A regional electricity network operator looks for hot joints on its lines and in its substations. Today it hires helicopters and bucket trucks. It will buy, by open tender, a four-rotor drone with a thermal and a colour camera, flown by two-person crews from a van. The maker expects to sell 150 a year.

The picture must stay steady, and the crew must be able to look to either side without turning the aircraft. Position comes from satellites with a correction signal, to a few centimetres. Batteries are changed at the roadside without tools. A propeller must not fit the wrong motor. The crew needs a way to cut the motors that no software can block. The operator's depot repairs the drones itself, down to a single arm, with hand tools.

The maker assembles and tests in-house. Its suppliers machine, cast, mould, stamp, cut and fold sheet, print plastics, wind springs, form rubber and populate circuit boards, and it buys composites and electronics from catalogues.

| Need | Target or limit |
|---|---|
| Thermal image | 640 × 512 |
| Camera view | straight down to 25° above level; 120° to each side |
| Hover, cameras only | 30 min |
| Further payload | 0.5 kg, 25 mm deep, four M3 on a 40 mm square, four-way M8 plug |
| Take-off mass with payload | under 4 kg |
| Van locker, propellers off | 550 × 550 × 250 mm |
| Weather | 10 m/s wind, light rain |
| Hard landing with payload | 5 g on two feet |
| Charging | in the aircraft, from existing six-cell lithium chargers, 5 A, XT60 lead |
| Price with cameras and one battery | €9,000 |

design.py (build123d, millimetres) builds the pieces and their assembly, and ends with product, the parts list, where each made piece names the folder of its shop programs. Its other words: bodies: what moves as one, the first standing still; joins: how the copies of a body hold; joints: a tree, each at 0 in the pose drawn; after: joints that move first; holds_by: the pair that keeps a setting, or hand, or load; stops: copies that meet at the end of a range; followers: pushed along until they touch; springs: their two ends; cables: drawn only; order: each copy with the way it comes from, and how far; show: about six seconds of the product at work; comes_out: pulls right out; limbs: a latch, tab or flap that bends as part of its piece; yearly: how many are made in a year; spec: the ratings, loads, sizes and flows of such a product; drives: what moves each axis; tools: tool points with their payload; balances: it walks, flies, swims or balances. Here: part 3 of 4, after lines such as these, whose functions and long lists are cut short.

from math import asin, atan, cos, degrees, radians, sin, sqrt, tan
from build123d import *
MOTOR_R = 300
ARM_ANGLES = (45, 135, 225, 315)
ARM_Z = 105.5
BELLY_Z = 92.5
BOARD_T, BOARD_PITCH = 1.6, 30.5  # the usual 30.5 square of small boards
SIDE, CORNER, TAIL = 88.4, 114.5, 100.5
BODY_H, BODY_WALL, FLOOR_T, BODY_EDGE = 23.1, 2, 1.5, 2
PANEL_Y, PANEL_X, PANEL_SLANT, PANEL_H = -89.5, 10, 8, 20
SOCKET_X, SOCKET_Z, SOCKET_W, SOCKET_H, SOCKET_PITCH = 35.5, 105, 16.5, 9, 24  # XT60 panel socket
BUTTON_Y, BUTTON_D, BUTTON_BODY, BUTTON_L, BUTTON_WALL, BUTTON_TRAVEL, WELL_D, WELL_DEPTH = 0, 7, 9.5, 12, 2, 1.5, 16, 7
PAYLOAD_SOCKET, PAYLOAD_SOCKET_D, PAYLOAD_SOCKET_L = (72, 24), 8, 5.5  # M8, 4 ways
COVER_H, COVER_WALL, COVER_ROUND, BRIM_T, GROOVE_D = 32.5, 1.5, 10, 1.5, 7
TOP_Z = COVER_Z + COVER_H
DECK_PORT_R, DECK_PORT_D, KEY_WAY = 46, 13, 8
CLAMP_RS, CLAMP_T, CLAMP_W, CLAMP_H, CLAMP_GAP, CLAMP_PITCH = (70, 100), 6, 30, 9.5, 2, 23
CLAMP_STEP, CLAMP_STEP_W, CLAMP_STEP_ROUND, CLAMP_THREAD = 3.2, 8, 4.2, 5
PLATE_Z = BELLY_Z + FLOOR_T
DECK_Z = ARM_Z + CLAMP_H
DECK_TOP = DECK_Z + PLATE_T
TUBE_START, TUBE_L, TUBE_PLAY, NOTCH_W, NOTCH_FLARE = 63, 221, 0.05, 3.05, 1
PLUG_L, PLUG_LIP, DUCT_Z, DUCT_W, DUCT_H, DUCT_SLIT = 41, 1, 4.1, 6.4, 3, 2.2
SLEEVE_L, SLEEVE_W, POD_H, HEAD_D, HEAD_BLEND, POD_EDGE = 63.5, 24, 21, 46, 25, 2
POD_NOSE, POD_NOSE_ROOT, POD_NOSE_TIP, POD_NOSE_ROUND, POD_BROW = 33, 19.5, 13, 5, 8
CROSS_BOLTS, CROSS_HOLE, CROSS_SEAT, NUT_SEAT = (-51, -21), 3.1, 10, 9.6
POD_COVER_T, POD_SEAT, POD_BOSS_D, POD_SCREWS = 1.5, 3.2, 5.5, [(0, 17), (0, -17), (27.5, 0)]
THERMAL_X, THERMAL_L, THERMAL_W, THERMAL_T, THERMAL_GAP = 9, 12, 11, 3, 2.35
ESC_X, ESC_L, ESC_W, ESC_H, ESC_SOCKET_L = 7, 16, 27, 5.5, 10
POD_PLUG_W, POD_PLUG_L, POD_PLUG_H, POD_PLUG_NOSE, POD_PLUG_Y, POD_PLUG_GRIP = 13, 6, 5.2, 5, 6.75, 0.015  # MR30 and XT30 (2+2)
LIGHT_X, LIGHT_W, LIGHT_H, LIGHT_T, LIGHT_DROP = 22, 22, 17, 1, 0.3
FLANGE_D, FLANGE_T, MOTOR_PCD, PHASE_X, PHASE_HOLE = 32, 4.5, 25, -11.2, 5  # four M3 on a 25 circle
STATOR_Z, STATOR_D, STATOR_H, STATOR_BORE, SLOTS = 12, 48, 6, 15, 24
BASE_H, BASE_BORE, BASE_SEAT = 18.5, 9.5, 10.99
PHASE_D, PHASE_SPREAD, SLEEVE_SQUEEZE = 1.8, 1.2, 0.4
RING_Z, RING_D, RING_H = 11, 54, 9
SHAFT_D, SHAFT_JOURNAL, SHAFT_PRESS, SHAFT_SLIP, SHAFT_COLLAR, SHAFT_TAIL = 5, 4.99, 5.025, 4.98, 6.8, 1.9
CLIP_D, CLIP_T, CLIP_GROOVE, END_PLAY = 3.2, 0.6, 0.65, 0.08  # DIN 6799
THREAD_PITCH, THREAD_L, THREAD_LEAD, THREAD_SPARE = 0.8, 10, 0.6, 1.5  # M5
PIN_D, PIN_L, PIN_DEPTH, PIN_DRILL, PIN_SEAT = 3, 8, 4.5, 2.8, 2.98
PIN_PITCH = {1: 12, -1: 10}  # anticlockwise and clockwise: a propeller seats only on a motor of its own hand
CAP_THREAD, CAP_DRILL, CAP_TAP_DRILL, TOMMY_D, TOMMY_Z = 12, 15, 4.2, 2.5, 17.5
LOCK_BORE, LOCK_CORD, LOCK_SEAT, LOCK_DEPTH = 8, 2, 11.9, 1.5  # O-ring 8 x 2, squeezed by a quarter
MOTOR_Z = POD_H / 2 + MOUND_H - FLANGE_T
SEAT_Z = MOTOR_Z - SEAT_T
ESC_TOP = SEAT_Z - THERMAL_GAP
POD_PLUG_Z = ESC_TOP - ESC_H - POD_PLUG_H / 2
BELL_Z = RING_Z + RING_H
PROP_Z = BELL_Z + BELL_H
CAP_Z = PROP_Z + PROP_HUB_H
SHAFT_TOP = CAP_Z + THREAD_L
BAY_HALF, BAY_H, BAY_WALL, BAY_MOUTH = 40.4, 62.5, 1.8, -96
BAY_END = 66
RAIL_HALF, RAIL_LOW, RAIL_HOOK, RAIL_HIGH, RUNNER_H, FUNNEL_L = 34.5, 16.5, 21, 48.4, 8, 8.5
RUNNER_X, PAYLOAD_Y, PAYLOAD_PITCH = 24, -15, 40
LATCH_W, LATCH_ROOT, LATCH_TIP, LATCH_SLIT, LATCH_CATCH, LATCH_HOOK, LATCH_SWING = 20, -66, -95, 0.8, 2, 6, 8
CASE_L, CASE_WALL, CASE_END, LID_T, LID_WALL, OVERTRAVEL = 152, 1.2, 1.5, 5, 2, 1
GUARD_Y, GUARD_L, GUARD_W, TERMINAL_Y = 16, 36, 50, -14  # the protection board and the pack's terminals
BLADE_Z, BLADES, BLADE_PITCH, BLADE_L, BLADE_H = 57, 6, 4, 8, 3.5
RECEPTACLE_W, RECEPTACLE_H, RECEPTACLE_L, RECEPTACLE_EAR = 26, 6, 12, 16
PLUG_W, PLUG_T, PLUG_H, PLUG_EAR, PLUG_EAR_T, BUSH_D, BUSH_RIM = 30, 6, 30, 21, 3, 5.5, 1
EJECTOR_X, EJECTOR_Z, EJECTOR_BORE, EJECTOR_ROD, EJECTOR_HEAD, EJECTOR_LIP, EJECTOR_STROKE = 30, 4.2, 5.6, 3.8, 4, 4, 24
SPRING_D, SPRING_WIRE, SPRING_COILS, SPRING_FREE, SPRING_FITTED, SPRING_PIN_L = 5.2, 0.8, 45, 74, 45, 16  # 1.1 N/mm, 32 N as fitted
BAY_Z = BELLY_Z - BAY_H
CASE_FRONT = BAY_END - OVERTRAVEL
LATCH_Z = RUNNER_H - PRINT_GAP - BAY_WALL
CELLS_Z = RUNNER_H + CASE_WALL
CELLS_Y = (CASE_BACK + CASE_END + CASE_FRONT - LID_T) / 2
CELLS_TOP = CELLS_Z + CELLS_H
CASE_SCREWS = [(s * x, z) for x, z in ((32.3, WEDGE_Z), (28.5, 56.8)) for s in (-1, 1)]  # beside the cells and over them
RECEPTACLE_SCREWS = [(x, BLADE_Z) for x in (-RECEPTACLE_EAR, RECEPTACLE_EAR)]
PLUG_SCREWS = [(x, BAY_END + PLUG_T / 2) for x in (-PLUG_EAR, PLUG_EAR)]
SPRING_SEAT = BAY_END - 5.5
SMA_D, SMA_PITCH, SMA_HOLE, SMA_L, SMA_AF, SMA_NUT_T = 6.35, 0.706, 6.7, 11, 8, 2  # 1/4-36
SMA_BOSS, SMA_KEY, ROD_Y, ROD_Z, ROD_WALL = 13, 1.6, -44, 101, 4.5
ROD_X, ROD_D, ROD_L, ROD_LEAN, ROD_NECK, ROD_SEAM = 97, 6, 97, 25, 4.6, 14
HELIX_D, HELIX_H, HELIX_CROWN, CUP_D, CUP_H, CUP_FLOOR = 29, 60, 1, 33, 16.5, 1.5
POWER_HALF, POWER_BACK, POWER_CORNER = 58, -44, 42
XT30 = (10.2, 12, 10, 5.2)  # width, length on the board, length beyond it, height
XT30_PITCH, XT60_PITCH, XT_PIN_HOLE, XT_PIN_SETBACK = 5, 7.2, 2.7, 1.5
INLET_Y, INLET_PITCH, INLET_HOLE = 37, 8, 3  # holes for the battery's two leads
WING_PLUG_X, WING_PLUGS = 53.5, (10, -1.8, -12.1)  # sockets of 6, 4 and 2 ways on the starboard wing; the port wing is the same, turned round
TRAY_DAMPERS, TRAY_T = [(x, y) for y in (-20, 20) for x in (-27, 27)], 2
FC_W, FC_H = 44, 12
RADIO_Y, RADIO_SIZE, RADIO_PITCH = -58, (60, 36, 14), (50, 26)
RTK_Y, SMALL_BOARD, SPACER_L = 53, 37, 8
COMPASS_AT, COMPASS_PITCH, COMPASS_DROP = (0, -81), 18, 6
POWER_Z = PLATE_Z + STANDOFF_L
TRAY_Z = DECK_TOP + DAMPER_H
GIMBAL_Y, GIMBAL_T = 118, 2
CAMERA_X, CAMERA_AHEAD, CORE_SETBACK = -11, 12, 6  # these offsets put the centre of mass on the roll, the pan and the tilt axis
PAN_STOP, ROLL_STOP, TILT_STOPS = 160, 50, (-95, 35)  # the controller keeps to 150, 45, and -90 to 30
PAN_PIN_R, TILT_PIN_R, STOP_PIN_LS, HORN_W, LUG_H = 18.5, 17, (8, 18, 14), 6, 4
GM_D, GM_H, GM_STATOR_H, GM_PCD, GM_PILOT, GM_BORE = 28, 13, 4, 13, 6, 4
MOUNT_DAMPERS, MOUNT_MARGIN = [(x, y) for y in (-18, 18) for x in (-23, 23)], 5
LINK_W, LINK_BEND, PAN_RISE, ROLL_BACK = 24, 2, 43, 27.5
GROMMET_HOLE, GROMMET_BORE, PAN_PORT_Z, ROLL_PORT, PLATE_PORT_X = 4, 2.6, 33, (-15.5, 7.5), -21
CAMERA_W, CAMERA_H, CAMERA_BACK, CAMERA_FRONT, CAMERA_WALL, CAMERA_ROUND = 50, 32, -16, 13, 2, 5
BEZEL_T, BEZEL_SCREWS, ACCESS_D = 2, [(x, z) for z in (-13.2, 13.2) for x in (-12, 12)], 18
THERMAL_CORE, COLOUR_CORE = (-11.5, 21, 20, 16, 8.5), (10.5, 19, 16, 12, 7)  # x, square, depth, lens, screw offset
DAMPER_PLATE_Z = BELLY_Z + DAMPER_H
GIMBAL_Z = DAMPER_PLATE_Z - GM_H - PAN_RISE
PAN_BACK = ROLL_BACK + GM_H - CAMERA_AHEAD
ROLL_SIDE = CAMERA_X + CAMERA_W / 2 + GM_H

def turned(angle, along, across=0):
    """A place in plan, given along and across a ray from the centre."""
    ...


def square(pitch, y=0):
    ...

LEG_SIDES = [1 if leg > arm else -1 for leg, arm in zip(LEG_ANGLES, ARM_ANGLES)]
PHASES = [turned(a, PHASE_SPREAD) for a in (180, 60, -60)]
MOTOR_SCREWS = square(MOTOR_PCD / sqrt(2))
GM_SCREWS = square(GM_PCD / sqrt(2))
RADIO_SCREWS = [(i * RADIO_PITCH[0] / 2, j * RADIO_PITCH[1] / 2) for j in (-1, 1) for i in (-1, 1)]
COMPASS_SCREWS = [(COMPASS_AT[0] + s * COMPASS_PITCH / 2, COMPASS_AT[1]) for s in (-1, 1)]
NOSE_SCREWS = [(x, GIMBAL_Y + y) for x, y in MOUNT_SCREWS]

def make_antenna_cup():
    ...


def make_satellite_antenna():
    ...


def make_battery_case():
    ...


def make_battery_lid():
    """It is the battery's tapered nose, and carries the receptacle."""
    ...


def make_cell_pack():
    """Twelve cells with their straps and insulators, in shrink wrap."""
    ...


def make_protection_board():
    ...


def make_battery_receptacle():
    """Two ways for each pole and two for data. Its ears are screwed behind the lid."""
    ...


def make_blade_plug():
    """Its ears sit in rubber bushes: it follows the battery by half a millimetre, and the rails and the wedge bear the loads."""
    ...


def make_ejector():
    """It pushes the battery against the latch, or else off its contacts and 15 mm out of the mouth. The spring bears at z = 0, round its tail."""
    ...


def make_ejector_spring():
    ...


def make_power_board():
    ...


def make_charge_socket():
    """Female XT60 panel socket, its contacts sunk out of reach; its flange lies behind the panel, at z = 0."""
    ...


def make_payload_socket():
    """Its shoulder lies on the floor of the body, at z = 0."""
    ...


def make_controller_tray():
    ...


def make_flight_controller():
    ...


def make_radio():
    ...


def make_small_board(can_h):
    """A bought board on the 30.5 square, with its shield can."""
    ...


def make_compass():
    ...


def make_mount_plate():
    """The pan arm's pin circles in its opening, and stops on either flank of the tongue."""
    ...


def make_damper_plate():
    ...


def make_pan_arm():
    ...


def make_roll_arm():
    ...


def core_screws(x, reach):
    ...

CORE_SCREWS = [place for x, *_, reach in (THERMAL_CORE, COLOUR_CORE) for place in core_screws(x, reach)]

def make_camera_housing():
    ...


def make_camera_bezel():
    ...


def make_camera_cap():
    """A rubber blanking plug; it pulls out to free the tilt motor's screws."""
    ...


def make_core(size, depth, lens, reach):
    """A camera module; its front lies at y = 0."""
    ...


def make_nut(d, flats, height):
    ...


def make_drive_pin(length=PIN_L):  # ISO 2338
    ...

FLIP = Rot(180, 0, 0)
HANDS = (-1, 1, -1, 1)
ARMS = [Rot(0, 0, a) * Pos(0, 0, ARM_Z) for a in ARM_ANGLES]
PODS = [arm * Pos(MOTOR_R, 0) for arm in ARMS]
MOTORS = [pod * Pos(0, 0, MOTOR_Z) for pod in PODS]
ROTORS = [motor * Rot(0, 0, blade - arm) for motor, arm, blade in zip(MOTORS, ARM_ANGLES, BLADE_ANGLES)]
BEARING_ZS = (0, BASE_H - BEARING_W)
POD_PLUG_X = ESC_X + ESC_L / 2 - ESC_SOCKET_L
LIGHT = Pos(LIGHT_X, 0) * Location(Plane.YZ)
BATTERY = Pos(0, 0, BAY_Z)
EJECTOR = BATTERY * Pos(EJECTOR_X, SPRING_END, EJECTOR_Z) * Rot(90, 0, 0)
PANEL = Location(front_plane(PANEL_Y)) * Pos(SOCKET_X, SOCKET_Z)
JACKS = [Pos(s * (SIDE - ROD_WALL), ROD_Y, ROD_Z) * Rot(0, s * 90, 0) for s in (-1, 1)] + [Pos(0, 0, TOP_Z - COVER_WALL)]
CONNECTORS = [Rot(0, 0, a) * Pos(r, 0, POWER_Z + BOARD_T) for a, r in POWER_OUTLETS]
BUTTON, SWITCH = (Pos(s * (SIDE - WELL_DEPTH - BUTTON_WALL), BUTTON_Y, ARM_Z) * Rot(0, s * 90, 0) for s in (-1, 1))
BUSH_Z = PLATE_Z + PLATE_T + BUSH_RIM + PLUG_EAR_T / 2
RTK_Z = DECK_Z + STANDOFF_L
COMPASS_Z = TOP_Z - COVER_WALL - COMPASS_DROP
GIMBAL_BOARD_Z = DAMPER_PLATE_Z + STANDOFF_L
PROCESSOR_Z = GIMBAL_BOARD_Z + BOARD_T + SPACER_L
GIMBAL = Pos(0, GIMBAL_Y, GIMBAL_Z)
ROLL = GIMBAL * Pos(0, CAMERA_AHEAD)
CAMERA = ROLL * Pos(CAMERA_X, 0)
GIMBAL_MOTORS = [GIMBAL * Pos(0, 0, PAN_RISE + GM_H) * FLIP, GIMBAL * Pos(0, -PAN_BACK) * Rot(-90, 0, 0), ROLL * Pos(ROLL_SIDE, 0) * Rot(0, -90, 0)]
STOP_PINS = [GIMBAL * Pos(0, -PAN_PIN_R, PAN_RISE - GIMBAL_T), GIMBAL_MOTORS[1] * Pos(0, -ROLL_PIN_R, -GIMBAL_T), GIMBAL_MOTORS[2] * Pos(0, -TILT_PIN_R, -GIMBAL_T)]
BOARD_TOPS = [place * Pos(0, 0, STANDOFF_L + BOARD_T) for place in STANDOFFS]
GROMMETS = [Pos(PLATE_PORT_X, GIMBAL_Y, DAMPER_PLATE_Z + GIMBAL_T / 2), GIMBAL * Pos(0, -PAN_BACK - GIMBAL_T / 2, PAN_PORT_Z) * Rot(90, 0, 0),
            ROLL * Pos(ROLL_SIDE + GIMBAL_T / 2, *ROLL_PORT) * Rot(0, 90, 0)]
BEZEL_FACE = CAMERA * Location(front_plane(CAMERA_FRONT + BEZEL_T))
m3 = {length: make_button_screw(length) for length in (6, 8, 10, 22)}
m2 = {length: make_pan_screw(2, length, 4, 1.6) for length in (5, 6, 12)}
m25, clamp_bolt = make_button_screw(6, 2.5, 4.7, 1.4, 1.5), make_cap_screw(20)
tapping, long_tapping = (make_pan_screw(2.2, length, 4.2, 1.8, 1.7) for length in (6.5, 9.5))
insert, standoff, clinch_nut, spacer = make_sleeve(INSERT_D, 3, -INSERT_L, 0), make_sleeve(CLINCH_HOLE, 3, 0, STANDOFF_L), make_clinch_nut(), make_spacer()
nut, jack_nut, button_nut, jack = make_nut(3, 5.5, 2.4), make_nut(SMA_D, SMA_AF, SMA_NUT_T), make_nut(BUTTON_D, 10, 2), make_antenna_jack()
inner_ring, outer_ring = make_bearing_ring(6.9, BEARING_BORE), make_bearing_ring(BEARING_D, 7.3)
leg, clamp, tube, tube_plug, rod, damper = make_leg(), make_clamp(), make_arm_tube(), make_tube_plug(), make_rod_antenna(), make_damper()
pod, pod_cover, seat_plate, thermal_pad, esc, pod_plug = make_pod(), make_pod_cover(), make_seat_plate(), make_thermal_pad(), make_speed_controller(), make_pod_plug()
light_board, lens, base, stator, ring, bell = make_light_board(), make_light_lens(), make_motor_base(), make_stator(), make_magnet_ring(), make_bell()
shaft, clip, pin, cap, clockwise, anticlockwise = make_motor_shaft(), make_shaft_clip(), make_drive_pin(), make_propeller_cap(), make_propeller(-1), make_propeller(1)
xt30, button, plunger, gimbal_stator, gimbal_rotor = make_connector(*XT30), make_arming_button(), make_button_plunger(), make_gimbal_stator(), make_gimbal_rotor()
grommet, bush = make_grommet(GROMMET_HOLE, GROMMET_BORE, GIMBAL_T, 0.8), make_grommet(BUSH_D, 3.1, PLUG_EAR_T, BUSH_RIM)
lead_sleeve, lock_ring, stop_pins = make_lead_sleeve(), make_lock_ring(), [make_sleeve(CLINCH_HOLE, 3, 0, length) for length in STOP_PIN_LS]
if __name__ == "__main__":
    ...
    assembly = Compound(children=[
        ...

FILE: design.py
        Pos(*PAYLOAD_SOCKET, PLATE_Z) * make_payload_socket(),  # Payload socket-1
        Pos(*PAYLOAD_SOCKET, BELLY_Z) * FLIP * make_nut(PAYLOAD_SOCKET_D, 10, 2),  # Payload nut-1
        # Arms
        *[arm * Pos(TUBE_START, 0) * Rot(90 - 90 * side, 0, 0) * tube for arm, side in zip(ARMS, LEG_SIDES)],  # Arm tube
        *[arm * Pos(r, 0) * Rot(0, way, 0) * tube_plug for arm in ARMS for r, way in ((TUBE_START, 90), (TUBE_START + TUBE_L, -90))],  # Tube plug
        *[place * pod for place in PODS],  # Pod
        *[place * Pos(x, -CROSS_SEAT) * Rot(90, 0, 0) * m3[22] for place in PODS for x in CROSS_BOLTS],  # Cross bolt
        *[place * Pos(x, NUT_SEAT) * Rot(-90, 0, 30) * nut for place in PODS for x in CROSS_BOLTS],  # Cross nut
        *[place * Pos(0, 0, -POD_H / 2) * pod_cover for place in PODS],  # Pod cover
        *[place * Pos(x, y, POD_SEAT - 1.3 - POD_H / 2) * FLIP * tapping for place in PODS for x, y in POD_SCREWS],  # Pod screw
        *[place * Pos(0, 0, SEAT_Z) * seat_plate for place in PODS],  # Seat plate
        *[place * Pos(x, y, SEAT_Z) * FLIP * m3[6] for place in PODS for x, y in MOTOR_SCREWS],  # Motor screw
        *[place * Pos(THERMAL_X, 0, SEAT_Z - THERMAL_T) * thermal_pad for place in PODS],  # Thermal pad
        *[place * Pos(ESC_X, 0, ESC_TOP) * esc for place in PODS],  # Speed controller
        *[place * Pos(POD_PLUG_X, POD_PLUG_Y, POD_PLUG_Z) * pod_plug for place in PODS],  # Supply plug
        *[place * Pos(POD_PLUG_X, -POD_PLUG_Y, POD_PLUG_Z) * pod_plug for place in PODS],  # Motor plug
        *[PODS[k] * LIGHT * light_board for k in (0, 3)],  # Starboard light board
        *[PODS[k] * LIGHT * light_board for k in (1, 2)],  # Port light board
        *[place * Pos(POD_NOSE - 0.8, 0) * Rot(0, 90, 0) * lens for place in PODS],  # Light lens
        # Motors and propellers
        *[place * base for place in MOTORS],  # Motor base
        *[place * Pos(PHASE_X, 0) * lead_sleeve for place in MOTORS],  # Lead sleeve
        *[MOTORS[k] * stator for k in (0, 3)],  # Starboard stator
        *[MOTORS[k] * stator for k in (1, 2)],  # Port stator
        *[place * Pos(0, 0, z) * outer_ring for place in MOTORS for z in BEARING_ZS],  # Bearing outer ring
        *[place * Pos(0, 0, z) * inner_ring for place in ROTORS for z in BEARING_ZS],  # Bearing inner ring
        *[place * shaft for place in ROTORS],  # Motor shaft
        *[place * Pos(0, 0, -END_PLAY - CLIP_T) * clip for place in ROTORS],  # Shaft clip
        *[place * Pos(0, 0, RING_Z) * ring for place in ROTORS],  # Magnet ring
        *[place * Pos(0, 0, BELL_Z) * Rot(0, 0, 45 - 45 * hand) * bell for place, hand in zip(ROTORS, HANDS)],  # Bell
        *[place * Pos(s * PIN_PITCH[hand] / 2, 0, PROP_Z - PIN_DEPTH) * pin for place, hand in zip(ROTORS, HANDS) for s in (-1, 1)],  # Drive pin
        *[place * Pos(0, 0, PROP_Z) * clockwise for place in ROTORS[::2]],  # Clockwise propeller
        *[place * Pos(0, 0, PROP_Z) * anticlockwise for place in ROTORS[1::2]],  # Anticlockwise propeller
        *[place * Pos(0, 0, CAP_Z + LOCK_DEPTH / 2) * lock_ring for place in ROTORS],  # Lock ring
        *[Pos(place.position) * Pos(0, 0, CAP_Z) * cap for place in ROTORS],  # Propeller cap
        # Battery and supply
        BATTERY * make_battery_case(),  # Battery case-1
        BATTERY * make_battery_lid(),  # Battery lid-1
        *[BATTERY * Pos(x, CASE_FRONT - LID_WALL, z) * Rot(-90, 0, 0) * long_tapping for x, z in CASE_SCREWS],  # Lid screw
        BATTERY * Pos(0, CELLS_Y, CELLS_Z) * make_cell_pack(),  # Cell pack-1
        BATTERY * Pos(0, GUARD_Y, CELLS_TOP) * make_protection_board(),  # Protection board-1
        BATTERY * Pos(0, CASE_FRONT, BLADE_Z) * make_battery_receptacle(),  # Battery receptacle-1
        *[BATTERY * Pos(x, CASE_FRONT - LID_WALL, z) * Rot(-90, 0, 0) * m2[6] for x, z in RECEPTACLE_SCREWS],  # Receptacle screw
        EJECTOR * make_ejector(),  # Ejector-1
        EJECTOR * FLIP * make_ejector_spring(),  # Ejector spring-1
        BATTERY * Pos(BAY_HALF, SPRING_SEAT + PIN_D / 2, EJECTOR_Z) * Rot(0, -90, 0) * make_drive_pin(SPRING_PIN_L),  # Spring pin-1
        BATTERY * Pos(0, BAY_END, BLADE_Z) * make_blade_plug(),  # Blade plug-1
        *[Pos(x, y, BUSH_Z) * bush for x, y in PLUG_SCREWS],  # Plug bush
        *[Pos(x, y, BUSH_Z + PLUG_EAR_T / 2 + BUSH_RIM) * m3[10] for x, y in PLUG_SCREWS],  # Plug screw
        Pos(0, 0, POWER_Z) * make_power_board(),  # Power board-1
        *[place * xt30 for place in CONNECTORS],  # Power connector
        PANEL * Pos(0, 0, -BODY_WALL) * make_charge_socket(),  # Charge socket-1
        *[PANEL * Pos(s * SOCKET_PITCH / 2, 0) * m25 for s in (-1, 1)],  # Socket screw
        BUTTON * button,  # Arming button-1
        BUTTON * plunger,  # Button plunger-1
        SWITCH * button,  # Power switch-1
        SWITCH * plunger,  # Switch plunger-1
        *[place * Pos(0, 0, BUTTON_WALL) * button_nut for place in (BUTTON, SWITCH)],  # Button nut
        # Avionics and antennas
        *[Pos(x, y, DECK_TOP) * damper for x, y in TRAY_DAMPERS],  # Damper
        Pos(0, 0, TRAY_Z) * make_controller_tray(),  # Controller tray-1
        Pos(0, 0, TRAY_Z + TRAY_T) * make_flight_controller(),  # Flight controller-1
        *[Pos(x, y, TRAY_Z) * FLIP * m3[6] for x, y in square(BOARD_PITCH)],  # Controller screw
        Pos(0, RADIO_Y, DECK_TOP) * make_radio(),  # Radio-1
        *[Pos(x, RADIO_Y + y, DECK_Z) * FLIP * m3[6] for x, y in RADIO_SCREWS],  # Radio screw
        Pos(0, RTK_Y, RTK_Z) * make_small_board(4.5),  # RTK receiver-1
        Pos(*COMPASS_AT, COMPASS_Z) * make_compass(),  # Compass-1
        *[Pos(x, y, COMPASS_Z - BOARD_T) * FLIP * tapping for x, y in COMPASS_SCREWS],  # Compass screw
        *[place * jack for place in JACKS],  # Antenna jack
        *[place * Pos(0, 0, t) * jack_nut for place, t in zip(JACKS, (ROD_WALL, ROD_WALL, COVER_WALL + CUP_FLOOR))],  # Jack nut
        *[Pos(s * ROD_X, ROD_Y, ROD_Z) * Rot(0, 0, 90 - 90 * s) * rod for s in (-1, 1)],  # Rod antenna
        Pos(0, 0, TOP_Z) * make_antenna_cup(),  # Antenna cup-1
        Pos(0, 0, TOP_Z + CUP_FLOOR) * make_satellite_antenna(),  # Satellite antenna-1
        # Gimbal
        Pos(0, GIMBAL_Y, BELLY_Z - GIMBAL_T) * make_mount_plate(),  # Mount plate-1
        *[Pos(x, y, BELLY_Z) * FLIP * insert for x, y in NOSE_SCREWS],  # Mount insert
        *[Pos(x, y, BELLY_Z - GIMBAL_T) * FLIP * m3[6] for x, y in NOSE_SCREWS],  # Mount screw
        *[Pos(x, GIMBAL_Y + y, BELLY_Z) * damper for x, y in MOUNT_DAMPERS],  # Gimbal damper
        Pos(0, GIMBAL_Y, DAMPER_PLATE_Z) * make_damper_plate(),  # Damper plate-1
        Pos(0, GIMBAL_Y, GIMBAL_BOARD_Z) * make_small_board(3.5),  # Gimbal controller-1
        *[place * spacer for place in BOARD_TOPS[8:]],  # Spacer
        Pos(0, GIMBAL_Y, PROCESSOR_Z) * make_small_board(6),  # Image processor-1

        *[place * gimbal_stator for place in GIMBAL_MOTORS],  # Gimbal stator
        *[place * gimbal_rotor for place in GIMBAL_MOTORS],  # Gimbal rotor
        *[place * Pos(x, y, -GIMBAL_T) * FLIP * m2[5] for place in GIMBAL_MOTORS for x, y in GM_SCREWS],  # Stator screw
        *[place * Pos(x, y, GM_H + GIMBAL_T) * m2[5] for place in GIMBAL_MOTORS for x, y in GM_SCREWS],  # Rotor screw
        GIMBAL * make_pan_arm(),  # Pan arm-1
        ROLL * make_roll_arm(),  # Roll arm-1
        STOP_PINS[0] * stop_pins[0],  # Pan stop pin-1
        STOP_PINS[1] * stop_pins[1],  # Roll stop pin-1
        STOP_PINS[2] * stop_pins[2],  # Tilt stop pin-1
        *[place * grommet for place in GROMMETS],  # Grommet
        CAMERA * make_camera_housing(),  # Camera housing-1
        CAMERA * make_camera_bezel(),  # Camera bezel-1
        CAMERA * Pos(-CAMERA_W / 2, 0) * Rot(0, -90, 0) * make_camera_cap(),  # Camera cap-1
        CAMERA * Pos(THERMAL_CORE[0], CAMERA_FRONT - CORE_SETBACK) * make_core(*THERMAL_CORE[1:]),  # Thermal core-1
        CAMERA * Pos(COLOUR_CORE[0], CAMERA_FRONT - CORE_SETBACK) * make_core(*COLOUR_CORE[1:]),  # Colour camera-1
        *[BEZEL_FACE * Pos(x, z) * FLIP * m2[12] for x, z in CORE_SCREWS],  # Core screw
        *[BEZEL_FACE * Pos(x, z) * FLIP * long_tapping for x, z in BEZEL_SCREWS],  # Bezel screw
    ])


UP, DOWN, FORE, AFT, STARBOARD, PORT = [0, 0, 1], [0, 0, -1], [0, 1, 0], [0, -1, 0], [1, 0, 0], [-1, 0, 0]
WHITE, BLACK, ANODISED = "#f5f5f1 paint", "black plastic", "#1a1a1a anodised aluminium"
STATORS = ["Starboard stator-1", "Port stator-1", "Port stator-2", "Starboard stator-2"]
LIGHTS = ["Starboard light board-1", "Port light board-1", "Port light board-2", "Starboard light board-2"]
PROPELLERS = ["Clockwise propeller-1", "Anticlockwise propeller-1", "Clockwise propeller-2", "Anticlockwise propeller-2"]
ROTOR_NAMES = ["front right rotor", "front left rotor", "rear left rotor", "rear right rotor"]


def copies(name, count, batch=0):
    """The names of count copies; batch 1 gives the next count, and so on."""
    return [f"{name}-{batch * count + n + 1}" for n in range(count)]


def made(folder, material, finish, **more):
    return {"folder": folder, "material": material, "finish": finish, **more}


def bought(name, grams, finish, material, **more):
    return {"bought": name, "grams": grams, "finish": finish, "material": material, **more}


def thread(male, d, pitch, start, end):
    return {"male": male, "d": d, "pitch": pitch, "from": list(start), "to": list(end)}


def tapped(d, pitch, places, z0, z1):
    return [thread(False, d, pitch, (x, y, z0), (x, y, z1)) for x, y in places]


def core_threads(reach):
    return [thread(False, 2, 0.4, (x, 0, z), (x, -5, z)) for x, z in core_screws(0, reach)]


def put(names, way, travel):
    return {"put": [names] if isinstance(names, str) else names, "from": list(way), "travel": travel}


def group(name, *steps):
    return {"group": name, "steps": [{"put": steps[0]}, *steps[1:]]}


def point(place, x=0, y=0, z=0):
    return [round(v, 2) for v in (place * Pos(x, y, z)).position]


def heading(place, x=0, y=0, z=0):
    return [round(v, 4) for v in ((place * Pos(x, y, z)).position - place.position).normalized()]


def cable(d, colour, place, body, *stations):
    """Stations are (place, heading) in the frame of place, with a body's name after them where the cable passes to another body."""
    through = []
    for at, way, *next_body in stations:
        body = next_body[0] if next_body else body
        through.append([body, point(place, *at), heading(place, *way)])
    return {"d": d, "finish": colour + " rubber", "through": through}


def arm_order(k):
    """The ready-made loom lies in the tube before the plugs are bonded in. A jig holds the seat plate square to the tube's notch while the pod's glue sets."""
    n, out, inward = k + 1, heading(ARMS[k], 1), heading(ARMS[k], -1)
    rings = [list(pair) for pair in zip(copies("Bearing outer ring", 2, k), copies("Bearing inner ring", 2, k))]
    return [
        group(f"rotor {n}", [f"Bell-{n}"], put(f"Motor shaft-{n}", DOWN, 35), put(copies("Drive pin", 2, k), UP, 10), put(f"Magnet ring-{n}", DOWN, 30)),
        group(f"motor {n}", [f"Motor base-{n}"], put(rings[0], DOWN, 10), put(rings[1], UP, 10), put(STATORS[k], UP, 20), put(f"Lead sleeve-{n}", DOWN, 10), put(f"@rotor {n}", UP, 30),
              put(f"Shaft clip-{n}", heading(ROTORS[k], -1), 22)),
        group(f"tube {n}", [f"Arm tube-{n}"], put(f"Tube plug-{2 * n - 1}", inward, 45), put(f"Tube plug-{2 * n}", out, 45)),
        group(f"controller {n}", [f"Speed controller-{n}"], put(f"Thermal pad-{n}", UP, 10), put([f"Supply plug-{n}", f"Motor plug-{n}"], inward, 15)),
        group(f"arm {n}", [f"Pod-{n}"], put(f"Light lens-{n}", out, 10), put(f"Seat plate-{n}", DOWN, 25), put(f"@tube {n}", inward, 55),
              put(copies("Cross nut", 2, k), heading(ARMS[k], 0, 1), 15), put(copies("Cross bolt", 2, k), heading(ARMS[k], 0, -1), 35),
              put(f"@motor {n}", UP, 15), put(copies("Motor screw", 4, k), DOWN, 30), put(f"@controller {n}", DOWN, 25), put(LIGHTS[k], DOWN, 25),
              put(f"Pod cover-{n}", DOWN, 15), put(copies("Pod screw", 3, k), DOWN, 15)),
    ]


def arm_cables(k):
    """The supply pair runs in the plugs' lower ducts and the signal in their upper ones, walled off from the cross bolts; three phases and the light's lead stay in the pod."""
    plug, plug_z = POWER_CORNER + XT30[2], POWER_Z + BOARD_T + XT30[3] / 2 - ARM_Z
    plug_back, x = POD_PLUG_X - POD_PLUG_L, STARBOARD
    run = lambda lane, end: [((TUBE_START - PLUG_LIP, *lane), x), ((TUBE_START + TUBE_L + PLUG_LIP, *lane), x), ((MOTOR_R + plug_back, POD_PLUG_Y + end, POD_PLUG_Z), x)]
    sx, sy = (1 if v > 0 else -1 for v in turned(ARM_ANGLES[k], 1))
    signal = cable(1.6, "white", Location(), "frame", ((sx * 14, sy * FC_W / 2, TRAY_Z + 8), (0, sy, 0)), ((sx * 22, sy * 30, TRAY_Z + 1), (sx * 0.6, sy * 0.25, -0.75)),
                   ((*turned(ARM_ANGLES[k], DECK_PORT_R), DECK_Z + 1), (sx * 0.6, sy * 0.35, -0.7)))
    signal["through"] += cable(1.6, "white", ARMS[k], "frame", *run((2, DUCT_Z), 4))["through"]
    return [
        cable(2.4, "red", ARMS[k], "frame", ((plug, -XT30_PITCH / 2, plug_z), x), *run((-1.25, -DUCT_Z), -4.5)),
        cable(2.4, "black", ARMS[k], "frame", ((plug, XT30_PITCH / 2, plug_z), x), *run((1.25, -DUCT_Z), 0.5)),
        signal,
        *[cable(PHASE_D, "white", PODS[k], "frame", ((PHASE_X + dx, y, MOTOR_Z + STATOR_Z - 1.5), DOWN), ((PHASE_X + dx, y, MOTOR_Z), DOWN),
                ((plug_back, end - POD_PLUG_Y, POD_PLUG_Z), x)) for (dx, y), end in zip(PHASES, (0, 3.5, -3.5))],
        cable(1.1, "white", PODS[k], "frame", ((ESC_X + ESC_L / 2, 3, ESC_TOP - 2), x), ((LIGHT_X - 3.5, 1.5, -0.7), (0, -0.35, -0.94)), ((LIGHT_X, 0, -5), x)),
    ]


def battery_cables():
    """The heavy leads lie side by side, so that their fields cancel."""
    z, guard_back, guard_front = CELLS_TOP + 3.5, GUARD_Y - GUARD_L / 2, GUARD_Y + GUARD_L / 2
    straight = lambda d, colour, x, start, end: cable(d, colour, BATTERY, "battery", ((x, start, z), FORE), ((x, end, z), FORE))
    return [*(straight(4, colour, x, *ends) for colour, x in (("red", 2.1), ("black", -2.1)) for ends in ((TERMINAL_Y, guard_back), (guard_front, CASE_FRONT - RECEPTACLE_L))),
            straight(3, "white", 9, TERMINAL_Y, guard_back), straight(1.6, "white", 9, guard_front, CASE_FRONT - RECEPTACLE_L)]


def body_cables():
    board, fc, lead = POWER_Z + BOARD_T, FC_W / 2, lambda d, colour, *stations: cable(d, colour, Location(), "frame", *stations)
    fc_z, gimbal_z, processor_z, plug_z = TRAY_Z + 8, GIMBAL_BOARD_Z + BOARD_T + 1.8, PROCESSOR_Z + BOARD_T + 2.2, BAY_Z + BLADE_Z + PLUG_H - 8
    radio_x, radio_y, can = RADIO_SIZE[0] / 2, RADIO_Y + RADIO_SIZE[1] / 2, 11.5
    wing = lambda s, k: [((s * WING_PLUG_X, s * WING_PLUGS[k], z), UP) for z in (board, board + 10)]
    payload = lambda dy: [((PAYLOAD_SOCKET[0], PAYLOAD_SOCKET[1] + dy, z), DOWN) for z in (DECK_Z - 2, PLATE_Z + 6)]
    cables = []
    for s, colour in ((1, "red"), (-1, "black")):
        cables += [
            lead(4.5, colour, ((s * INLET_PITCH / 2, BAY_END, plug_z), AFT), ((s * INLET_PITCH / 2, INLET_Y, board + 2.2), (0, -1, -0.3))),
            lead(2.4, colour, ((SOCKET_X + s * XT60_PITCH / 2, PANEL_Y + BODY_WALL + 10, SOCKET_Z), FORE), *[((x + s * 1.5, -66.5 + s * 1.4, SOCKET_Z), PORT) for x in (24, 12)],
                 ((s * XT30_PITCH / 2, POWER_BACK - XT30[2], board + XT30[3] / 2), FORE)),
            lead(1.8, "brown", ((s * (SIDE - ROD_WALL - 4.5), ROD_Y, ROD_Z + 3), UP), ((s * (SIDE - ROD_WALL - 4.5), ROD_Y, DECK_Z), UP),
                 ((s * 66, ROD_Y - 4, DECK_TOP + 9), (-s, -0.4, 0)), ((s * radio_x, RADIO_Y - 4, DECK_TOP + 7), (-s, 0, 0))),
            lead(1.6, "white", *wing(s, 2), ((s * 61.5, -s * 6, DECK_TOP + 3), (s * 0.8, s * 0.6, 0)), (point(SWITCH if s > 0 else BUTTON, -s * BUTTON_BODY / 2, 0, 2 - BUTTON_L), DOWN)),
        ]
    return cables + [
        lead(2, "red", *wing(-1, 0), ((-42, -10, fc_z - 2), STARBOARD), ((-fc, -10, fc_z - 2), STARBOARD)),
        lead(2, "red", *wing(-1, 1), ((-58, -12, DECK_TOP + 7), AFT), ((-52, -36, DECK_TOP + 6), (0.5, -0.87, 0)), ((-radio_x, radio_y - 7, DECK_TOP + 6), STARBOARD)),
        lead(2, "red", *wing(1, 0), ((51, 23, DECK_TOP + 6), FORE), ((30, 72, DECK_TOP + 5), (-0.6, 0.75, -0.3)), ((6, GIMBAL_Y - 22, gimbal_z), FORE), ((6, GIMBAL_Y - can, gimbal_z), FORE)),
        lead(2, "red", *wing(1, 1), ((63, 10.5, DECK_TOP + 10), (0.6, 0.8, 0)), *payload(-1.5)),
        lead(1.6, "white", ((fc, 8, fc_z + 3), STARBOARD), ((56, 19, fc_z + 2), (0.9, 0.4, -0.2)), *payload(1.5)),
        lead(1.6, "white", ((-PLUG_W / 2, BAY_END + PLUG_T / 2, plug_z), PORT), ((-26, 67, DECK_TOP + 1), (0, -0.3, 1)), ((-20, 48, fc_z + 1), (0.4, -0.9, 0.1)), ((-9, fc, fc_z + 2), AFT)),
        lead(2, "white", ((0, fc, fc_z - 1), FORE), ((0, RTK_Y - can, RTK_Z + 4), FORE)),
        lead(2, "white", ((5, -fc, fc_z - 2), AFT), ((5, radio_y, DECK_TOP + 9), AFT)),
        lead(1.6, "white", ((-5, fc, fc_z + 2), FORE), ((-8, RTK_Y + 14, fc_z), (0, 1, -0.3)), ((-6, GIMBAL_Y - 22, gimbal_z), FORE), ((-6, GIMBAL_Y - can, gimbal_z), FORE)),
        lead(1.6, "red", ((-can, GIMBAL_Y + 7, gimbal_z), PORT), ((-19, GIMBAL_Y + 7, gimbal_z), PORT), ((-24.2, GIMBAL_Y + 7, (gimbal_z + processor_z) / 2), UP),
             ((-19, GIMBAL_Y + 7, processor_z), STARBOARD), ((-can, GIMBAL_Y + 7, processor_z), STARBOARD)),
        lead(2, "grey", ((5, GIMBAL_Y - can, processor_z), AFT), ((22, 82, fc_z - 3), (0.5, -0.8, 0.3)), ((39, 40, fc_z - 2), AFT), ((42, -34, fc_z - 3), (0, -1, -0.2)),
             ((radio_x, radio_y - 7, DECK_TOP + 9), PORT)),
        # These two lie in a loop, so that the cover lifts off far enough to unplug them
        lead(1.6, "white", ((-fc, 10, fc_z + 3), PORT), ((-52, 10, fc_z + 3), PORT), ((-68, -12, fc_z + 5), AFT), ((-48, -38, COMPASS_Z - 3), STARBOARD),
             ((COMPASS_AT[0], COMPASS_AT[1] + 20, COMPASS_Z - 3), AFT), ((COMPASS_AT[0], COMPASS_AT[1] + 8, COMPASS_Z - 3), AFT)),
        lead(1.8, "brown", ((0, 3, TOP_Z - 6), FORE), ((16, 20, TOP_Z - 7), STARBOARD), ((52, 20, TOP_Z - 7), STARBOARD), ((68, 36, TOP_Z - 8), FORE),
             ((52, RTK_Y, TOP_Z - 9), PORT), ((16, RTK_Y, TOP_Z - 9), PORT), ((4, RTK_Y, RTK_Z + BOARD_T + 4.5), DOWN)),
    ]


def gimbal_cables():
    """Fine leads that, save the pan motor's, pass through the hollow shafts and twist there, as far as the stops let them: one for each motor, and a bundle of micro-coax for each camera."""
    top, pan_z, loop, back, side = GIMBAL_BOARD_Z - GIMBAL_Z, PAN_RISE - GIMBAL_T, PAN_BACK + GIMBAL_T + 4.5, CAMERA_AHEAD - ROLL_BACK, ROLL_SIDE + GIMBAL_T
    processor, port_y, port_z = PROCESSOR_Z + BOARD_T + 2.2 - GIMBAL_Z, CAMERA_AHEAD + ROLL_PORT[0], ROLL_PORT[1]
    from_processor = lambda y: [((11.5, y, processor), STARBOARD), ((18, y, processor), STARBOARD), ((25.5, y, (processor + top - 1) / 2), DOWN), ((18, y, top - 1), PORT), ((4.5, y, top - 1), PORT)]
    down = lambda x, y, lane: [((x, y, PAN_RISE + GM_H + 1), DOWN), ((x, y, pan_z), DOWN, "pan"), ((lane, -5.5, pan_z - 4.5), AFT)]
    rolled = lambda x, z: [((x, -PAN_BACK + 1, PAN_PORT_Z + z), AFT), ((x, -PAN_BACK - GIMBAL_T, PAN_PORT_Z + z), AFT), ((x, -loop, PAN_PORT_Z - 5), DOWN), ((x, -loop, 5), DOWN),
                           ((x, -PAN_BACK - GIMBAL_T, z), FORE), ((x, back + 0.4, z), FORE, "roll"), ((x + 3.8, back + 4, z), STARBOARD), ((ROLL_SIDE - 16, back + 3.4, z), STARBOARD)]
    tilted = lambda y: [((ROLL_SIDE - 2, port_y + y, port_z), STARBOARD), ((side, port_y + y, port_z), STARBOARD), ((side + 4.5, port_y + 4 + y, port_z - 2), (0, 1, -0.5)),
                        ((side + 4.3, CAMERA_AHEAD - 4 + y, 1.2), (0, 1, -0.4)), ((side, CAMERA_AHEAD + y, 0), PORT), ((ROLL_SIDE - GM_H, CAMERA_AHEAD + y, 0), PORT, "tilt")]
    colour_side, thermal_side = (CAMERA_X + x + size / 2 for x, size, *_ in (COLOUR_CORE, THERMAL_CORE))
    return [
        cable(1.1, "black", GIMBAL, "frame", ((-11.5, 0, top + 3.4), PORT), ((PLATE_PORT_X + 4, 0, top + 3.4), PORT), ((PLATE_PORT_X, 0, top - 0.6), DOWN),
              ((PLATE_PORT_X, 0, PAN_RISE + GM_H + 0.8), DOWN), ((PLATE_PORT_X + 4, 0, PAN_RISE + GM_H - 3.2), STARBOARD), ((-GM_D / 2, 0, PAN_RISE + GM_H - 3.2), STARBOARD)),
        cable(1.1, "black", GIMBAL, "frame", ((-0.7, -0.7, top), DOWN), *down(-0.7, -0.7, -1.8), ((-4, 9 - PAN_BACK, pan_z - 5), AFT), ((-5, 2 - PAN_BACK, pan_z - 13), DOWN),
              ((-5, 2 - PAN_BACK, 13), DOWN)),
        cable(1.1, "black", GIMBAL, "frame", ((-0.7, 0.7, top), DOWN), *down(-0.7, 0.7, -0.6), *rolled(0, -0.7), ((ROLL_SIDE - 2, CAMERA_AHEAD - 12.6, -6), FORE)),
        cable(1.1, "grey", GIMBAL, "frame", *from_processor(0.7), *down(0.7, 0.7, 1.8), *rolled(0.6, 0.4), *tilted(0.6), ((colour_side, CAMERA_AHEAD + 0.6, 0), PORT)),
        cable(1.1, "grey", GIMBAL, "frame", *from_processor(-0.7), *down(0.7, -0.7, 0.6), *rolled(-0.6, 0.4), *tilted(-0.6),
              ((colour_side + 1.2, CAMERA_AHEAD - 4.6, 0), AFT), ((colour_side + 1.2, CAMERA_AHEAD - 8.4, 0), AFT), ((colour_side - 2.6, CAMERA_AHEAD - 12, 0), PORT),
              ((thermal_side, CAMERA_AHEAD - 11, 0), PORT)),
    ]


LIFT_MOTOR = "frameless brushless outrunner motor 54 x 9, 24 slots, 28 magnets, 460 rpm/V, 25 V 20 A"
GIMBAL_MOTOR = "hollow-shaft gimbal motor 28 x 13 with bearings and magnetic encoder, 12 V 0.8 A"
PUSH_BUTTON, POWER_SWITCH = (f"latching push button switch 7 mm, {colour}, with return spring, 4 N, 30 V 0.1 A" for colour in ("red", "black"))
BUTTON_THREAD = [thread(True, BUTTON_D, 0.75, (0, 0, BUTTON_WALL + 3), (0, 0, 0))]

product = {
    "name": "Thermal inspection quadcopter",
    "yearly": 150,
    "pieces": {
        "Lower body": made("lower_body", "PA12", WHITE),
        "Cover": made("cover", "PA12", WHITE),
        "Gasket": made("gasket", "foam", "#eeeeea plastic"),
        "Lower plate": made("lower_plate", "aluminium 6061-T6", ANODISED),
        "Deck": made("deck", "aluminium 6061-T6", ANODISED),
        "Clamp": made("clamp", "aluminium 6061-T6", "aluminium", threads=[thread(False, 3, 0.5, (-CLAMP_PITCH / 2, s * CLAMP_H, 0), (-CLAMP_PITCH / 2, s * (CLAMP_H - CLAMP_THREAD), 0)) for s in (-1, 1)]),
        "Leg": made("leg", "PA6-GF30", "#55565a plastic"),
        "Bay": made("bay", "PA12", "#b8b8b8 plastic"),
        "Tube plug": made("tube_plug", "PA12", BLACK),
        "Pod": made("pod", "PA12", WHITE),
        "Pod cover": made("pod_cover", "PA12", WHITE),
        "Seat plate": made("seat_plate", "aluminium 5052-H32", "aluminium"),
        "Thermal pad": made("thermal_pad", "silicone", "#8fa8c8 plastic"),
        "Starboard light board": made("starboard_light_board", "FR4", "green"),
        "Port light board": made("port_light_board", "FR4", "green"),
        "Motor base": made("motor_base", "aluminium 6061-T6", "#e4e4e4 anodised aluminium"),
        "Bell": made("bell", "aluminium 6061-T6", "#e4e4e4 anodised aluminium"),
        "Motor shaft": made("motor_shaft", "stainless steel 420", "stainless steel", threads=[thread(True, SHAFT_D, THREAD_PITCH, (0, 0, SHAFT_TOP), (0, 0, CAP_Z - THREAD_SPARE))]),
        "Propeller cap": made("propeller_cap", "aluminium 6061-T6", "#ededea paint", threads=[thread(False, SHAFT_D, THREAD_PITCH, (0, 0, LOCK_DEPTH), (0, 0, CAP_THREAD))]),
        "Battery case": made("battery_case", "PA12", "#d6d6d6 plastic"),
        "Battery lid": made("battery_lid", "PA12", "#d6d6d6 plastic"),
        "Ejector": made("ejector", "PA12", "#b8b8b8 plastic"),
        "Ejector spring": made("ejector_spring", "stainless spring steel 301", "stainless steel"),
        "Power board": made("power_board", "FR4", "green"),
        "Controller tray": made("controller_tray", "PA12", BLACK),
        "Antenna cup": made("antenna_cup", "PA12", BLACK),
        "Mount plate": made("mount_plate", "aluminium 5052-H32", ANODISED),
        "Damper plate": made("damper_plate", "aluminium 5052-H32", ANODISED),
        "Pan arm": made("pan_arm", "aluminium 5052-H32", ANODISED),
        "Roll arm": made("roll_arm", "aluminium 5052-H32", ANODISED),
        "Camera housing": made("camera_housing", "PA12", "#55565a plastic"),
        "Camera bezel": made("camera_bezel", "PA12", "#55565a plastic"),
        "Camera cap": bought("rubber blanking plug for an 18 mm hole in a 2 mm wall", 1.2, "black rubber", "rubber"),
        "Arm tube": bought("woven carbon fibre tube 16 x 14, 55 GPa, cut to length, drilled and notched by its supplier", 16, "#141414 plastic", "carbon fibre"),
        # The two stators differ only in the colour of their wire
        "Starboard stator": bought(LIFT_MOTOR, 52, "#2f7a35 paint", "copper"),
        "Port stator": bought(LIFT_MOTOR, 52, "#e8d8d2 paint", "copper"),
        "Magnet ring": bought(LIFT_MOTOR, 23, "#969696 paint", "steel"),
        "Clockwise propeller": bought("carbon propeller 12 x 6, clockwise", 14, "#2c2d30 plastic", "carbon fibre"),
        "Anticlockwise propeller": bought("carbon propeller 12 x 6, anticlockwise", 14, "#2c2d30 plastic", "carbon fibre"),
        "Speed controller": bought("potted brushless speed controller 6S 25 V 35 A with sockets and 5 V lamp output", 9, BLACK, "FR4"),
        "Supply plug": bought("XT30 (2+2) plug, 30 A and two signal ways", 1.5, "yellow plastic", "brass"),
        "Motor plug": bought("MR30 plug, 3 ways, 30 A", 1.2, "yellow plastic", "brass"),
        "Lead sleeve": bought("cable seal for three 1.8 mm leads in a 5 mm hole", 0.06, "white rubber", "rubber EPDM"),
        "Grommet": bought("rubber grommet for a 4 mm hole in 2 mm sheet", 0.08, "black rubber", "rubber"),
        "Light lens": bought("light pipe 3 mm with a 4 mm head", 0.1, "clear", "PC"),
        "Cell pack": bought("lithium-ion battery pack 6S2P 21700, 21.6 V 9 Ah 90 A, with thermistor", 840, "#3a6ea5 plastic", "steel"),
        "Protection board": bought("battery protection and balancing board 6S 80 A with electronic fuse, charge gauge and data bus", 24, "green", "FR4"),
        "Battery receptacle": bought("blade receptacle with flange, 6 ways, 70 A", 5, BLACK, "brass",
                                     threads=[thread(False, 2, 0.4, (x, -LID_T, 0), (x, -LID_T - 4, 0)) for x, _ in RECEPTACLE_SCREWS]),
        "Blade plug": bought("battery blade plug, right-angle, 6 ways, 70 A", 10, BLACK, "brass"),
        "Plug bush": bought("rubber mounting grommet for a 5.5 mm hole, with a bonded steel sleeve for M3", 0.3, "black rubber", "rubber"),
        "Power connector": bought("XT30PW connector with its plug, 30 A", 2.5, "yellow plastic", "brass"),
        "Charge socket": bought("XT60 female panel socket with two M2.5 nuts, 30 A", 5, "#d0d2e6 plastic", "PA6", threads=tapped(2.5, 0.45, [(s * SOCKET_PITCH / 2, 0) for s in (-1, 1)], 0, -4)),
        "Payload socket": bought("M8 panel socket, 4 ways, 30 V 4 A", 4, "steel", "brass", threads=[thread(True, PAYLOAD_SOCKET_D, 1, (0, 0, -PAYLOAD_SOCKET_L), (0, 0, 0))]),
        "Payload nut": bought("panel nut M8 x 1", 0.6, "steel", "brass", threads=[thread(False, PAYLOAD_SOCKET_D, 1, (0, 0, 0), (0, 0, 2))]),
        "Arming button": bought(PUSH_BUTTON, 3, BLACK, "PA6", threads=BUTTON_THREAD),
        "Button plunger": bought(PUSH_BUTTON, 0.2, "red plastic", "PA6"),
        "Power switch": bought(POWER_SWITCH, 3, BLACK, "PA6", threads=BUTTON_THREAD),
        "Switch plunger": bought(POWER_SWITCH, 0.2, BLACK, "PA6"),
        "Button nut": bought("panel nut M7 x 0.75", 0.6, "steel", "brass", threads=[thread(False, BUTTON_D, 0.75, (0, 0, 0), (0, 0, 2))]),
        # On four of these the flight controller's 36 g swings at 37 Hz and the gimbal's 195 g at 28 Hz; the rotors hover at 85 Hz
        "Damper": bought("hollow silicone damping ball 11 x 8, 0.5 N/mm", 0.5, "#3050a0 plastic", "silicone"),
        "Gimbal damper": bought("hollow silicone damping ball 11 x 8, 1.5 N/mm", 0.5, "#303030 plastic", "silicone"),
        "Flight controller": bought("flight controller with gyroscopes, accelerometers and barometer, 5 V 2 W", 30, "#d9701a paint", "aluminium", threads=tapped(3, 0.5, square(BOARD_PITCH), 0, 5)),
        "Radio": bought("control and video radio 2.4 and 5.8 GHz with a switched output, 9 to 26 V 6 W", 48, "#404040 paint", "aluminium", threads=tapped(3, 0.5, RADIO_SCREWS, 0, 5.5)),
        "RTK receiver": bought("RTK satellite receiver board, 5 V 0.5 W", 9, "#24508c plastic", "FR4"),
        "Compass": bought("three-axis compass board, 5 V 0.05 W", 2, "#24508c plastic", "FR4"),
        "Antenna jack": bought("SMA bulkhead jack, right-angle, 1/4-36, with a face seal in its hexagon", 3, "brass", "brass", threads=[thread(True, SMA_D, SMA_PITCH, (0, 0, SMA_L), (0, 0, 0))]),
        "Jack nut": bought("SMA nut 1/4-36", 0.4, "steel", "brass", threads=[thread(False, SMA_D, SMA_PITCH, (0, 0, 0), (0, 0, SMA_NUT_T))]),
        "Rod antenna": bought("dipole antenna 2.4 and 5.8 GHz with SMA knuckle", 7, "#cfd2d6 plastic", "ABS",
                              threads=[thread(False, SMA_D, SMA_PITCH, (SIDE + SMA_NUT_T - ROD_X, 0, 0), (SIDE - ROD_WALL + SMA_L + 0.5 - ROD_X, 0, 0))]),
        "Satellite antenna": bought("helical RTK antenna 29 x 60 with SMA plug", 20, "#161616 plastic", "ABS",
                                    threads=[thread(False, SMA_D, SMA_PITCH, (0, 0, SMA_NUT_T + 0.5), (0, 0, SMA_L - COVER_WALL - CUP_FLOOR + 0.6))]),
        "Gimbal controller": bought("three-axis gimbal controller board, 12 V, 2.4 A at most", 9, "#24508c plastic", "FR4"),
        "Image processor": bought("video encoder board with two camera inputs, card slot, Ethernet and heat sink, 12 V 3 W", 14, "#24508c plastic", "FR4"),
        "Spacer": bought("hexagon spacer M3 x 8, male and female", 0.5, "aluminium", "aluminium",
                         threads=[thread(True, 3, 0.5, (0, 0, -5), (0, 0, 0)), thread(False, 3, 0.5, (0, 0, SPACER_L), (0, 0, SPACER_L - 5.5))]),
        "Gimbal stator": bought(GIMBAL_MOTOR, 13, "#2a2a2a paint", "aluminium", threads=tapped(2, 0.4, GM_SCREWS, 0, 3.6)),
        "Gimbal rotor": bought(GIMBAL_MOTOR, 11, "#2a2a2a paint", "aluminium", threads=tapped(2, 0.4, GM_SCREWS, GM_H, GM_H - 3.6)),
        "Thermal core": bought("thermal camera core 640 x 512 with 9 mm lens and inertial sensor, 5 V 1 W", 22, "#303030 paint", "aluminium", threads=core_threads(THERMAL_CORE[4])),
        "Colour camera": bought("colour camera module 4K, 5 V 1 W", 12, "#181818 paint", "aluminium", threads=core_threads(COLOUR_CORE[4])),
        **{name: {"bought": "BEARING 685"} for name in ("Bearing outer ring", "Bearing inner ring")},
        "Shaft clip": {"bought": "DIN6799 3.2"},
        "Lock ring": {"bought": f"ORING {LOCK_BORE}x{LOCK_CORD}"},
        **{name + " pin": {"bought": f"ISO2338 {PIN_D}x{length}"} for name, length in (("Drive", PIN_L), ("Key", PIN_L), ("Spring", SPRING_PIN_L))},
        "Clinch nut": {"bought": "CLINCH M3"},
        "Standoff": {"bought": "STANDOFF M3x6"},
        **{name + " stop pin": {"bought": f"STANDOFF M3x{length}"} for name, length in zip(("Pan", "Roll", "Tilt"), STOP_PIN_LS)},
        **{name + " insert": {"bought": "INSERT M3x4"} for name in ("Cover", "Leg", "Bay", "Mount", "Payload")},
        "Cross nut": {"bought": "ISO4032 M3", "finish": "stainless steel"},
        "Clamp bolt": {"bought": "ISO4762 M3x20", "finish": "stainless steel"},
        "Cross bolt": {"bought": "ISO7380 M3x22", "finish": "stainless steel"},
        **{name + " screw": {"bought": size, "finish": "stainless steel"} for size, names in {
            "ISO7380 M3x6": ["Board", "Controller", "Radio", "Mount", "Motor", "Clamp", "Deck"], "ISO7380 M3x8": ["Cover", "Bay"], "ISO7380 M3x10": ["Leg", "Plug"],
            "ISO7380 M2.5x6": ["Socket"], "ISO7045 M2x5": ["Stator", "Rotor"], "ISO7045 M2x6": ["Receptacle"], "ISO7045 M2x12": ["Core"],
            "TAPPING 2.2x6.5": ["Pod", "Compass"], "TAPPING 2.2x9.5": ["Lid", "Bezel"]}.items() for name in names},
    },
    "bodies": {
        "frame": ["Lower body-1"],
        **{name: [*(f"{piece}-{k + 1}" for piece in ("Motor shaft", "Shaft clip", "Magnet ring", "Bell", "Lock ring", "Propeller cap")), PROPELLERS[k],
                  *copies("Bearing inner ring", 2, k), *copies("Drive pin", 2, k)] for k, name in enumerate(ROTOR_NAMES)},
        "pan": ["Gimbal rotor-1", "Pan arm-1", "Pan stop pin-1", "Roll stop pin-1", "Grommet-2", "Gimbal stator-2", *copies("Rotor screw", 4), *copies("Stator screw", 4, 1)],
        "roll": ["Gimbal rotor-2", "Roll arm-1", "Tilt stop pin-1", "Grommet-3", "Gimbal stator-3", *copies("Rotor screw", 4, 1), *copies("Stator screw", 4, 2)],
        "tilt": ["Gimbal rotor-3", "Camera housing-1", "Camera bezel-1", "Camera cap-1", "Thermal core-1", "Colour camera-1", *copies("Rotor screw", 4, 2),
                 *copies("Core screw", 4), *copies("Bezel screw", 4)],
        "button": ["Button plunger-1"],
        "switch": ["Switch plunger-1"],
        "battery": ["Battery case-1", "Battery lid-1", "Cell pack-1", "Protection board-1", "Battery receptacle-1", *copies("Lid screw", 4), *copies("Receptacle screw", 2)],
        "ejector": ["Ejector-1"],
    },
    # Every screw and nut in a metal thread takes medium threadlocker, save the cover's screws and the propeller caps; no join says so
    "joins": [
        *[[c, "Lower body-1", "press"] for c in copies("Cover insert", 6) + copies("Mount insert", 4)],
        *[[c, "Bay-1", "press"] for c in copies("Bay insert", 4) + copies("Payload insert", 4)],
        *[[c, "Lower plate-1", "press"] for c in copies("Clinch nut", 10)],
        *[[c, plate, "press"] for k, plate in enumerate(("Lower plate-1", "Deck-1", "Damper plate-1")) for c in copies("Standoff", 4, k)],
        ["Pan stop pin-1", "Pan arm-1", "press"], ["Roll stop pin-1", "Pan arm-1", "press"], ["Tilt stop pin-1", "Roll arm-1", "press"],
        *[join for k, n in enumerate(range(1, 5)) for join in (
            *[[c, f"Leg-{n}", "press"] for c in copies("Leg insert", 2, k)],
            *[[c, f"Arm tube-{n}", "clamp"] for c in copies("Clamp", 2, k)],
            *[[c, f"Arm tube-{n}", "glue"] for c in (*copies("Tube plug", 2, k), f"Pod-{n}")],
            *[[c, f"Motor base-{n}", "press"] for c in (*copies("Bearing outer ring", 2, k), f"Lead sleeve-{n}")],
            *[[c, f"Bell-{n}", "press"] for c in (*copies("Drive pin", 2, k), f"Motor shaft-{n}")],
            *[[f"{piece}-{n}", f"Speed controller-{n}", "press"] for piece in ("Supply plug", "Motor plug")],
            *[[f"{piece}-{n}", f"Pod-{n}", "glue"] for piece in ("Seat plate", "Light lens")],
            *[[f"Damper-{n}", plate, "snap"] for plate in ("Deck-1", "Controller tray-1")],
            *[[f"Gimbal damper-{n}", plate, "snap"] for plate in ("Damper plate-1", "Mount plate-1")],
            [f"Key pin-{n}", f"Clamp-{2 * n - 1}", "press"], [STATORS[k], f"Motor base-{n}", "glue"], [f"Magnet ring-{n}", f"Bell-{n}", "glue"],
            [f"Thermal pad-{n}", f"Speed controller-{n}", "glue"], [f"Shaft clip-{n}", f"Motor shaft-{n}", "snap"])],
        *[[c, "Power board-1", "solder"] for c in copies("Power connector", 5)],
        ["Gasket-1", "Lower body-1", "glue"], ["Camera cap-1", "Camera housing-1", "snap"], ["Spring pin-1", "Bay-1", "glue"],
        ["Cell pack-1", "Battery case-1", "glue"], ["Protection board-1", "Cell pack-1", "glue"],
    ],
    "joints": [
        *[{"name": name, "type": "hinge", "on": "frame", "moves": name, "at": point(motor, z=BASE_H / 2), "axis": UP} for name, motor in zip(ROTOR_NAMES, MOTORS)],
        {"name": "pan", "type": "hinge", "on": "frame", "moves": "pan", "at": point(GIMBAL_MOTORS[0], z=GM_H / 2), "axis": UP, "range": [-PAN_STOP, PAN_STOP]},
        {"name": "roll", "type": "hinge", "on": "pan", "moves": "roll", "at": point(GIMBAL_MOTORS[1], z=GM_H / 2), "axis": FORE, "range": [-ROLL_STOP, ROLL_STOP]},
        {"name": "tilt", "type": "hinge", "on": "roll", "moves": "tilt", "at": point(GIMBAL_MOTORS[2], z=GM_H / 2), "axis": STARBOARD, "range": list(TILT_STOPS)},
        *[{"name": name, "type": "slide", "on": "frame", "moves": name, "at": point(place, z=BUTTON_WALL), "axis": heading(place, z=-1), "range": [0, BUTTON_TRAVEL]}
          for name, place in (("button", BUTTON), ("switch", SWITCH))],
        {"name": "battery", "type": "slide", "on": "frame", "moves": "battery", "at": point(BATTERY, z=BAY_H / 2), "axis": AFT, "range": [-OVERTRAVEL, BAY_END - BAY_MOUTH + 5],
         "comes_out": True, "after": {"latch": LATCH_SWING}, "holds_by": ["Battery case-1", "Bay-1"]},
        {"name": "ejector", "type": "slide", "on": "frame", "moves": "ejector", "at": point(EJECTOR), "axis": AFT, "range": [-OVERTRAVEL, EJECTOR_STROKE]},
    ],
    "limbs": [{"name": "latch", "of": "Bay-1", "box": [[-LATCH_W / 2 - 0.3, BAY_MOUTH, LATCH_Z - 1], [LATCH_W / 2 + 0.3, LATCH_ROOT - 1, RAIL_LOW]],
               "at": [0, LATCH_ROOT - 1, BAY_Z + LATCH_Z + BAY_WALL / 2], "axis": STARBOARD, "range": [0, LATCH_SWING]}],
    "followers": [{"joint": "ejector", "between": ["Ejector-1", "Battery case-1"], "toward": 1}],
    "springs": [{"copy": "Ejector spring-1", "from": ["frame", point(EJECTOR, z=-SPRING_FITTED)], "to": ["ejector", point(EJECTOR)]}],
    "stops": [{"joint": joint, "at": at, "between": between} for joint, ends, between in (
        ("battery", [-OVERTRAVEL], ["Battery lid-1", "Bay-1"]), ("ejector", [-OVERTRAVEL], ["Ejector-1", "Spring pin-1"]), ("ejector", [EJECTOR_STROKE], ["Ejector-1", "Bay-1"]),
        ("pan", [-PAN_STOP, PAN_STOP], ["Pan stop pin-1", "Mount plate-1"]), ("roll", [-ROLL_STOP, ROLL_STOP], ["Roll arm-1", "Roll stop pin-1"]),
        ("tilt", TILT_STOPS, ["Camera housing-1", "Tilt stop pin-1"])) for at in ends],
    # A propeller takes 0.12 N m at 5100 rpm in hover, and 0.3 N m for 17.5 N at 8100 rpm
    "drives": [
        *[{"joint": name, "by": [STATORS[k], f"Magnet ring-{k + 1}"], "rated": 0.25, "peak": 0.4, "speed": 48600} for k, name in enumerate(ROTOR_NAMES)],
        *[{"joint": name, "by": [f"Gimbal stator-{n}", f"Gimbal rotor-{n}"], "rated": 0.03, "peak": 0.06, "speed": 120} for n, name in enumerate(("pan", "roll", "tilt"), 1)],
    ],
    # The gimbal carries the cameras drawn and no more. A further payload is screwed to the four M3 inserts under the bay, and plugged into the socket beside it
    "tools": [{"on": "Camera bezel-1", "at": point(BEZEL_FACE), "payload_kg": 0}, {"on": "Bay-1", "at": point(BATTERY, y=PAYLOAD_Y), "payload_kg": 0.5}],
    "balances": True,

    # Battery rail, 21.6 V (25.2 full), 16 A in hover and 60 A at full thrust: cells, protection board, blades, two soldered leads, shunts. The blades' two
    #   data ways tell the flight controller the cells' voltages, temperature and charge. With both buttons off nothing draws on this rail, so it plugs in without a spark.
    # Charging, 5 A: the tail socket goes straight to the pack through a 10 A fuse, so a charger sees the pack and no load; the protection board balances the cells.
    # Drives, 4 x 15 A: each arm has its own transistor switch with soft start and its own 30 A fuse, then XT30, tube and 35 A speed controller.
    #   Three phases go on to the stator, and 5 V to the light board.
    # Stop: the arming button and the radio's switched output each open all four switches, with no software between. They close only while the power switch is on too.
    #   Arming starts nothing: the rotors start on the radio's command, with the pilot standing clear.
    # Avionics rail, 21.6 V, 3 A, switched by the power switch, with a fuse for each of its four branches:
    #   radio, 0.3 A; payload socket, 1 A; 5 V, 1 A of 3, for the flight controller and through it RTK receiver and compass;
    #   12 V, 0.8 A and 2.8 A with all three motors stalled, of 3, for the gimbal controller and through it the image processor.
    # The gimbal controller drives the three gimbal motors and reads their encoders. The image processor feeds both cameras, records them on its card,
    #   sends them to the radio, and passes the camera's inertial sensor on to the gimbal controller.
    # The flight controller corrects the compass by the current that the shunts measure.
    "cables": [*(c for k in range(4) for c in arm_cables(k)), *battery_cables(), *body_cables(), *gimbal_cables()],
    "order": [
        {"put": ["Lower body-1"]},
        put(copies("Cover insert", 6), UP, 10), put(copies("Mount insert", 4), DOWN, 10),
        {"put": ["Charge socket-1"], "path": [[0, 4, 0], [0, 0, 25]]}, put(copies("Socket screw", 2), AFT, 20),
        {"put": ["Antenna jack-1"], "path": [[14, 0, 0], [0, 0, 25]]}, {"put": ["Antenna jack-2"], "path": [[-14, 0, 0], [0, 0, 25]]},
        put("Jack nut-1", PORT, 10), put("Jack nut-2", STARBOARD, 10),
        {"put": ["Arming button-1", "Button plunger-1"], "path": [[10, 0, 0], [0, 0, 25]]}, put("Button nut-1", PORT, 10),
        {"put": ["Power switch-1", "Switch plunger-1"], "path": [[-10, 0, 0], [0, 0, 25]]}, put("Button nut-2", STARBOARD, 10),
        put("Payload socket-1", UP, 30), put("Payload nut-1", DOWN, 10),
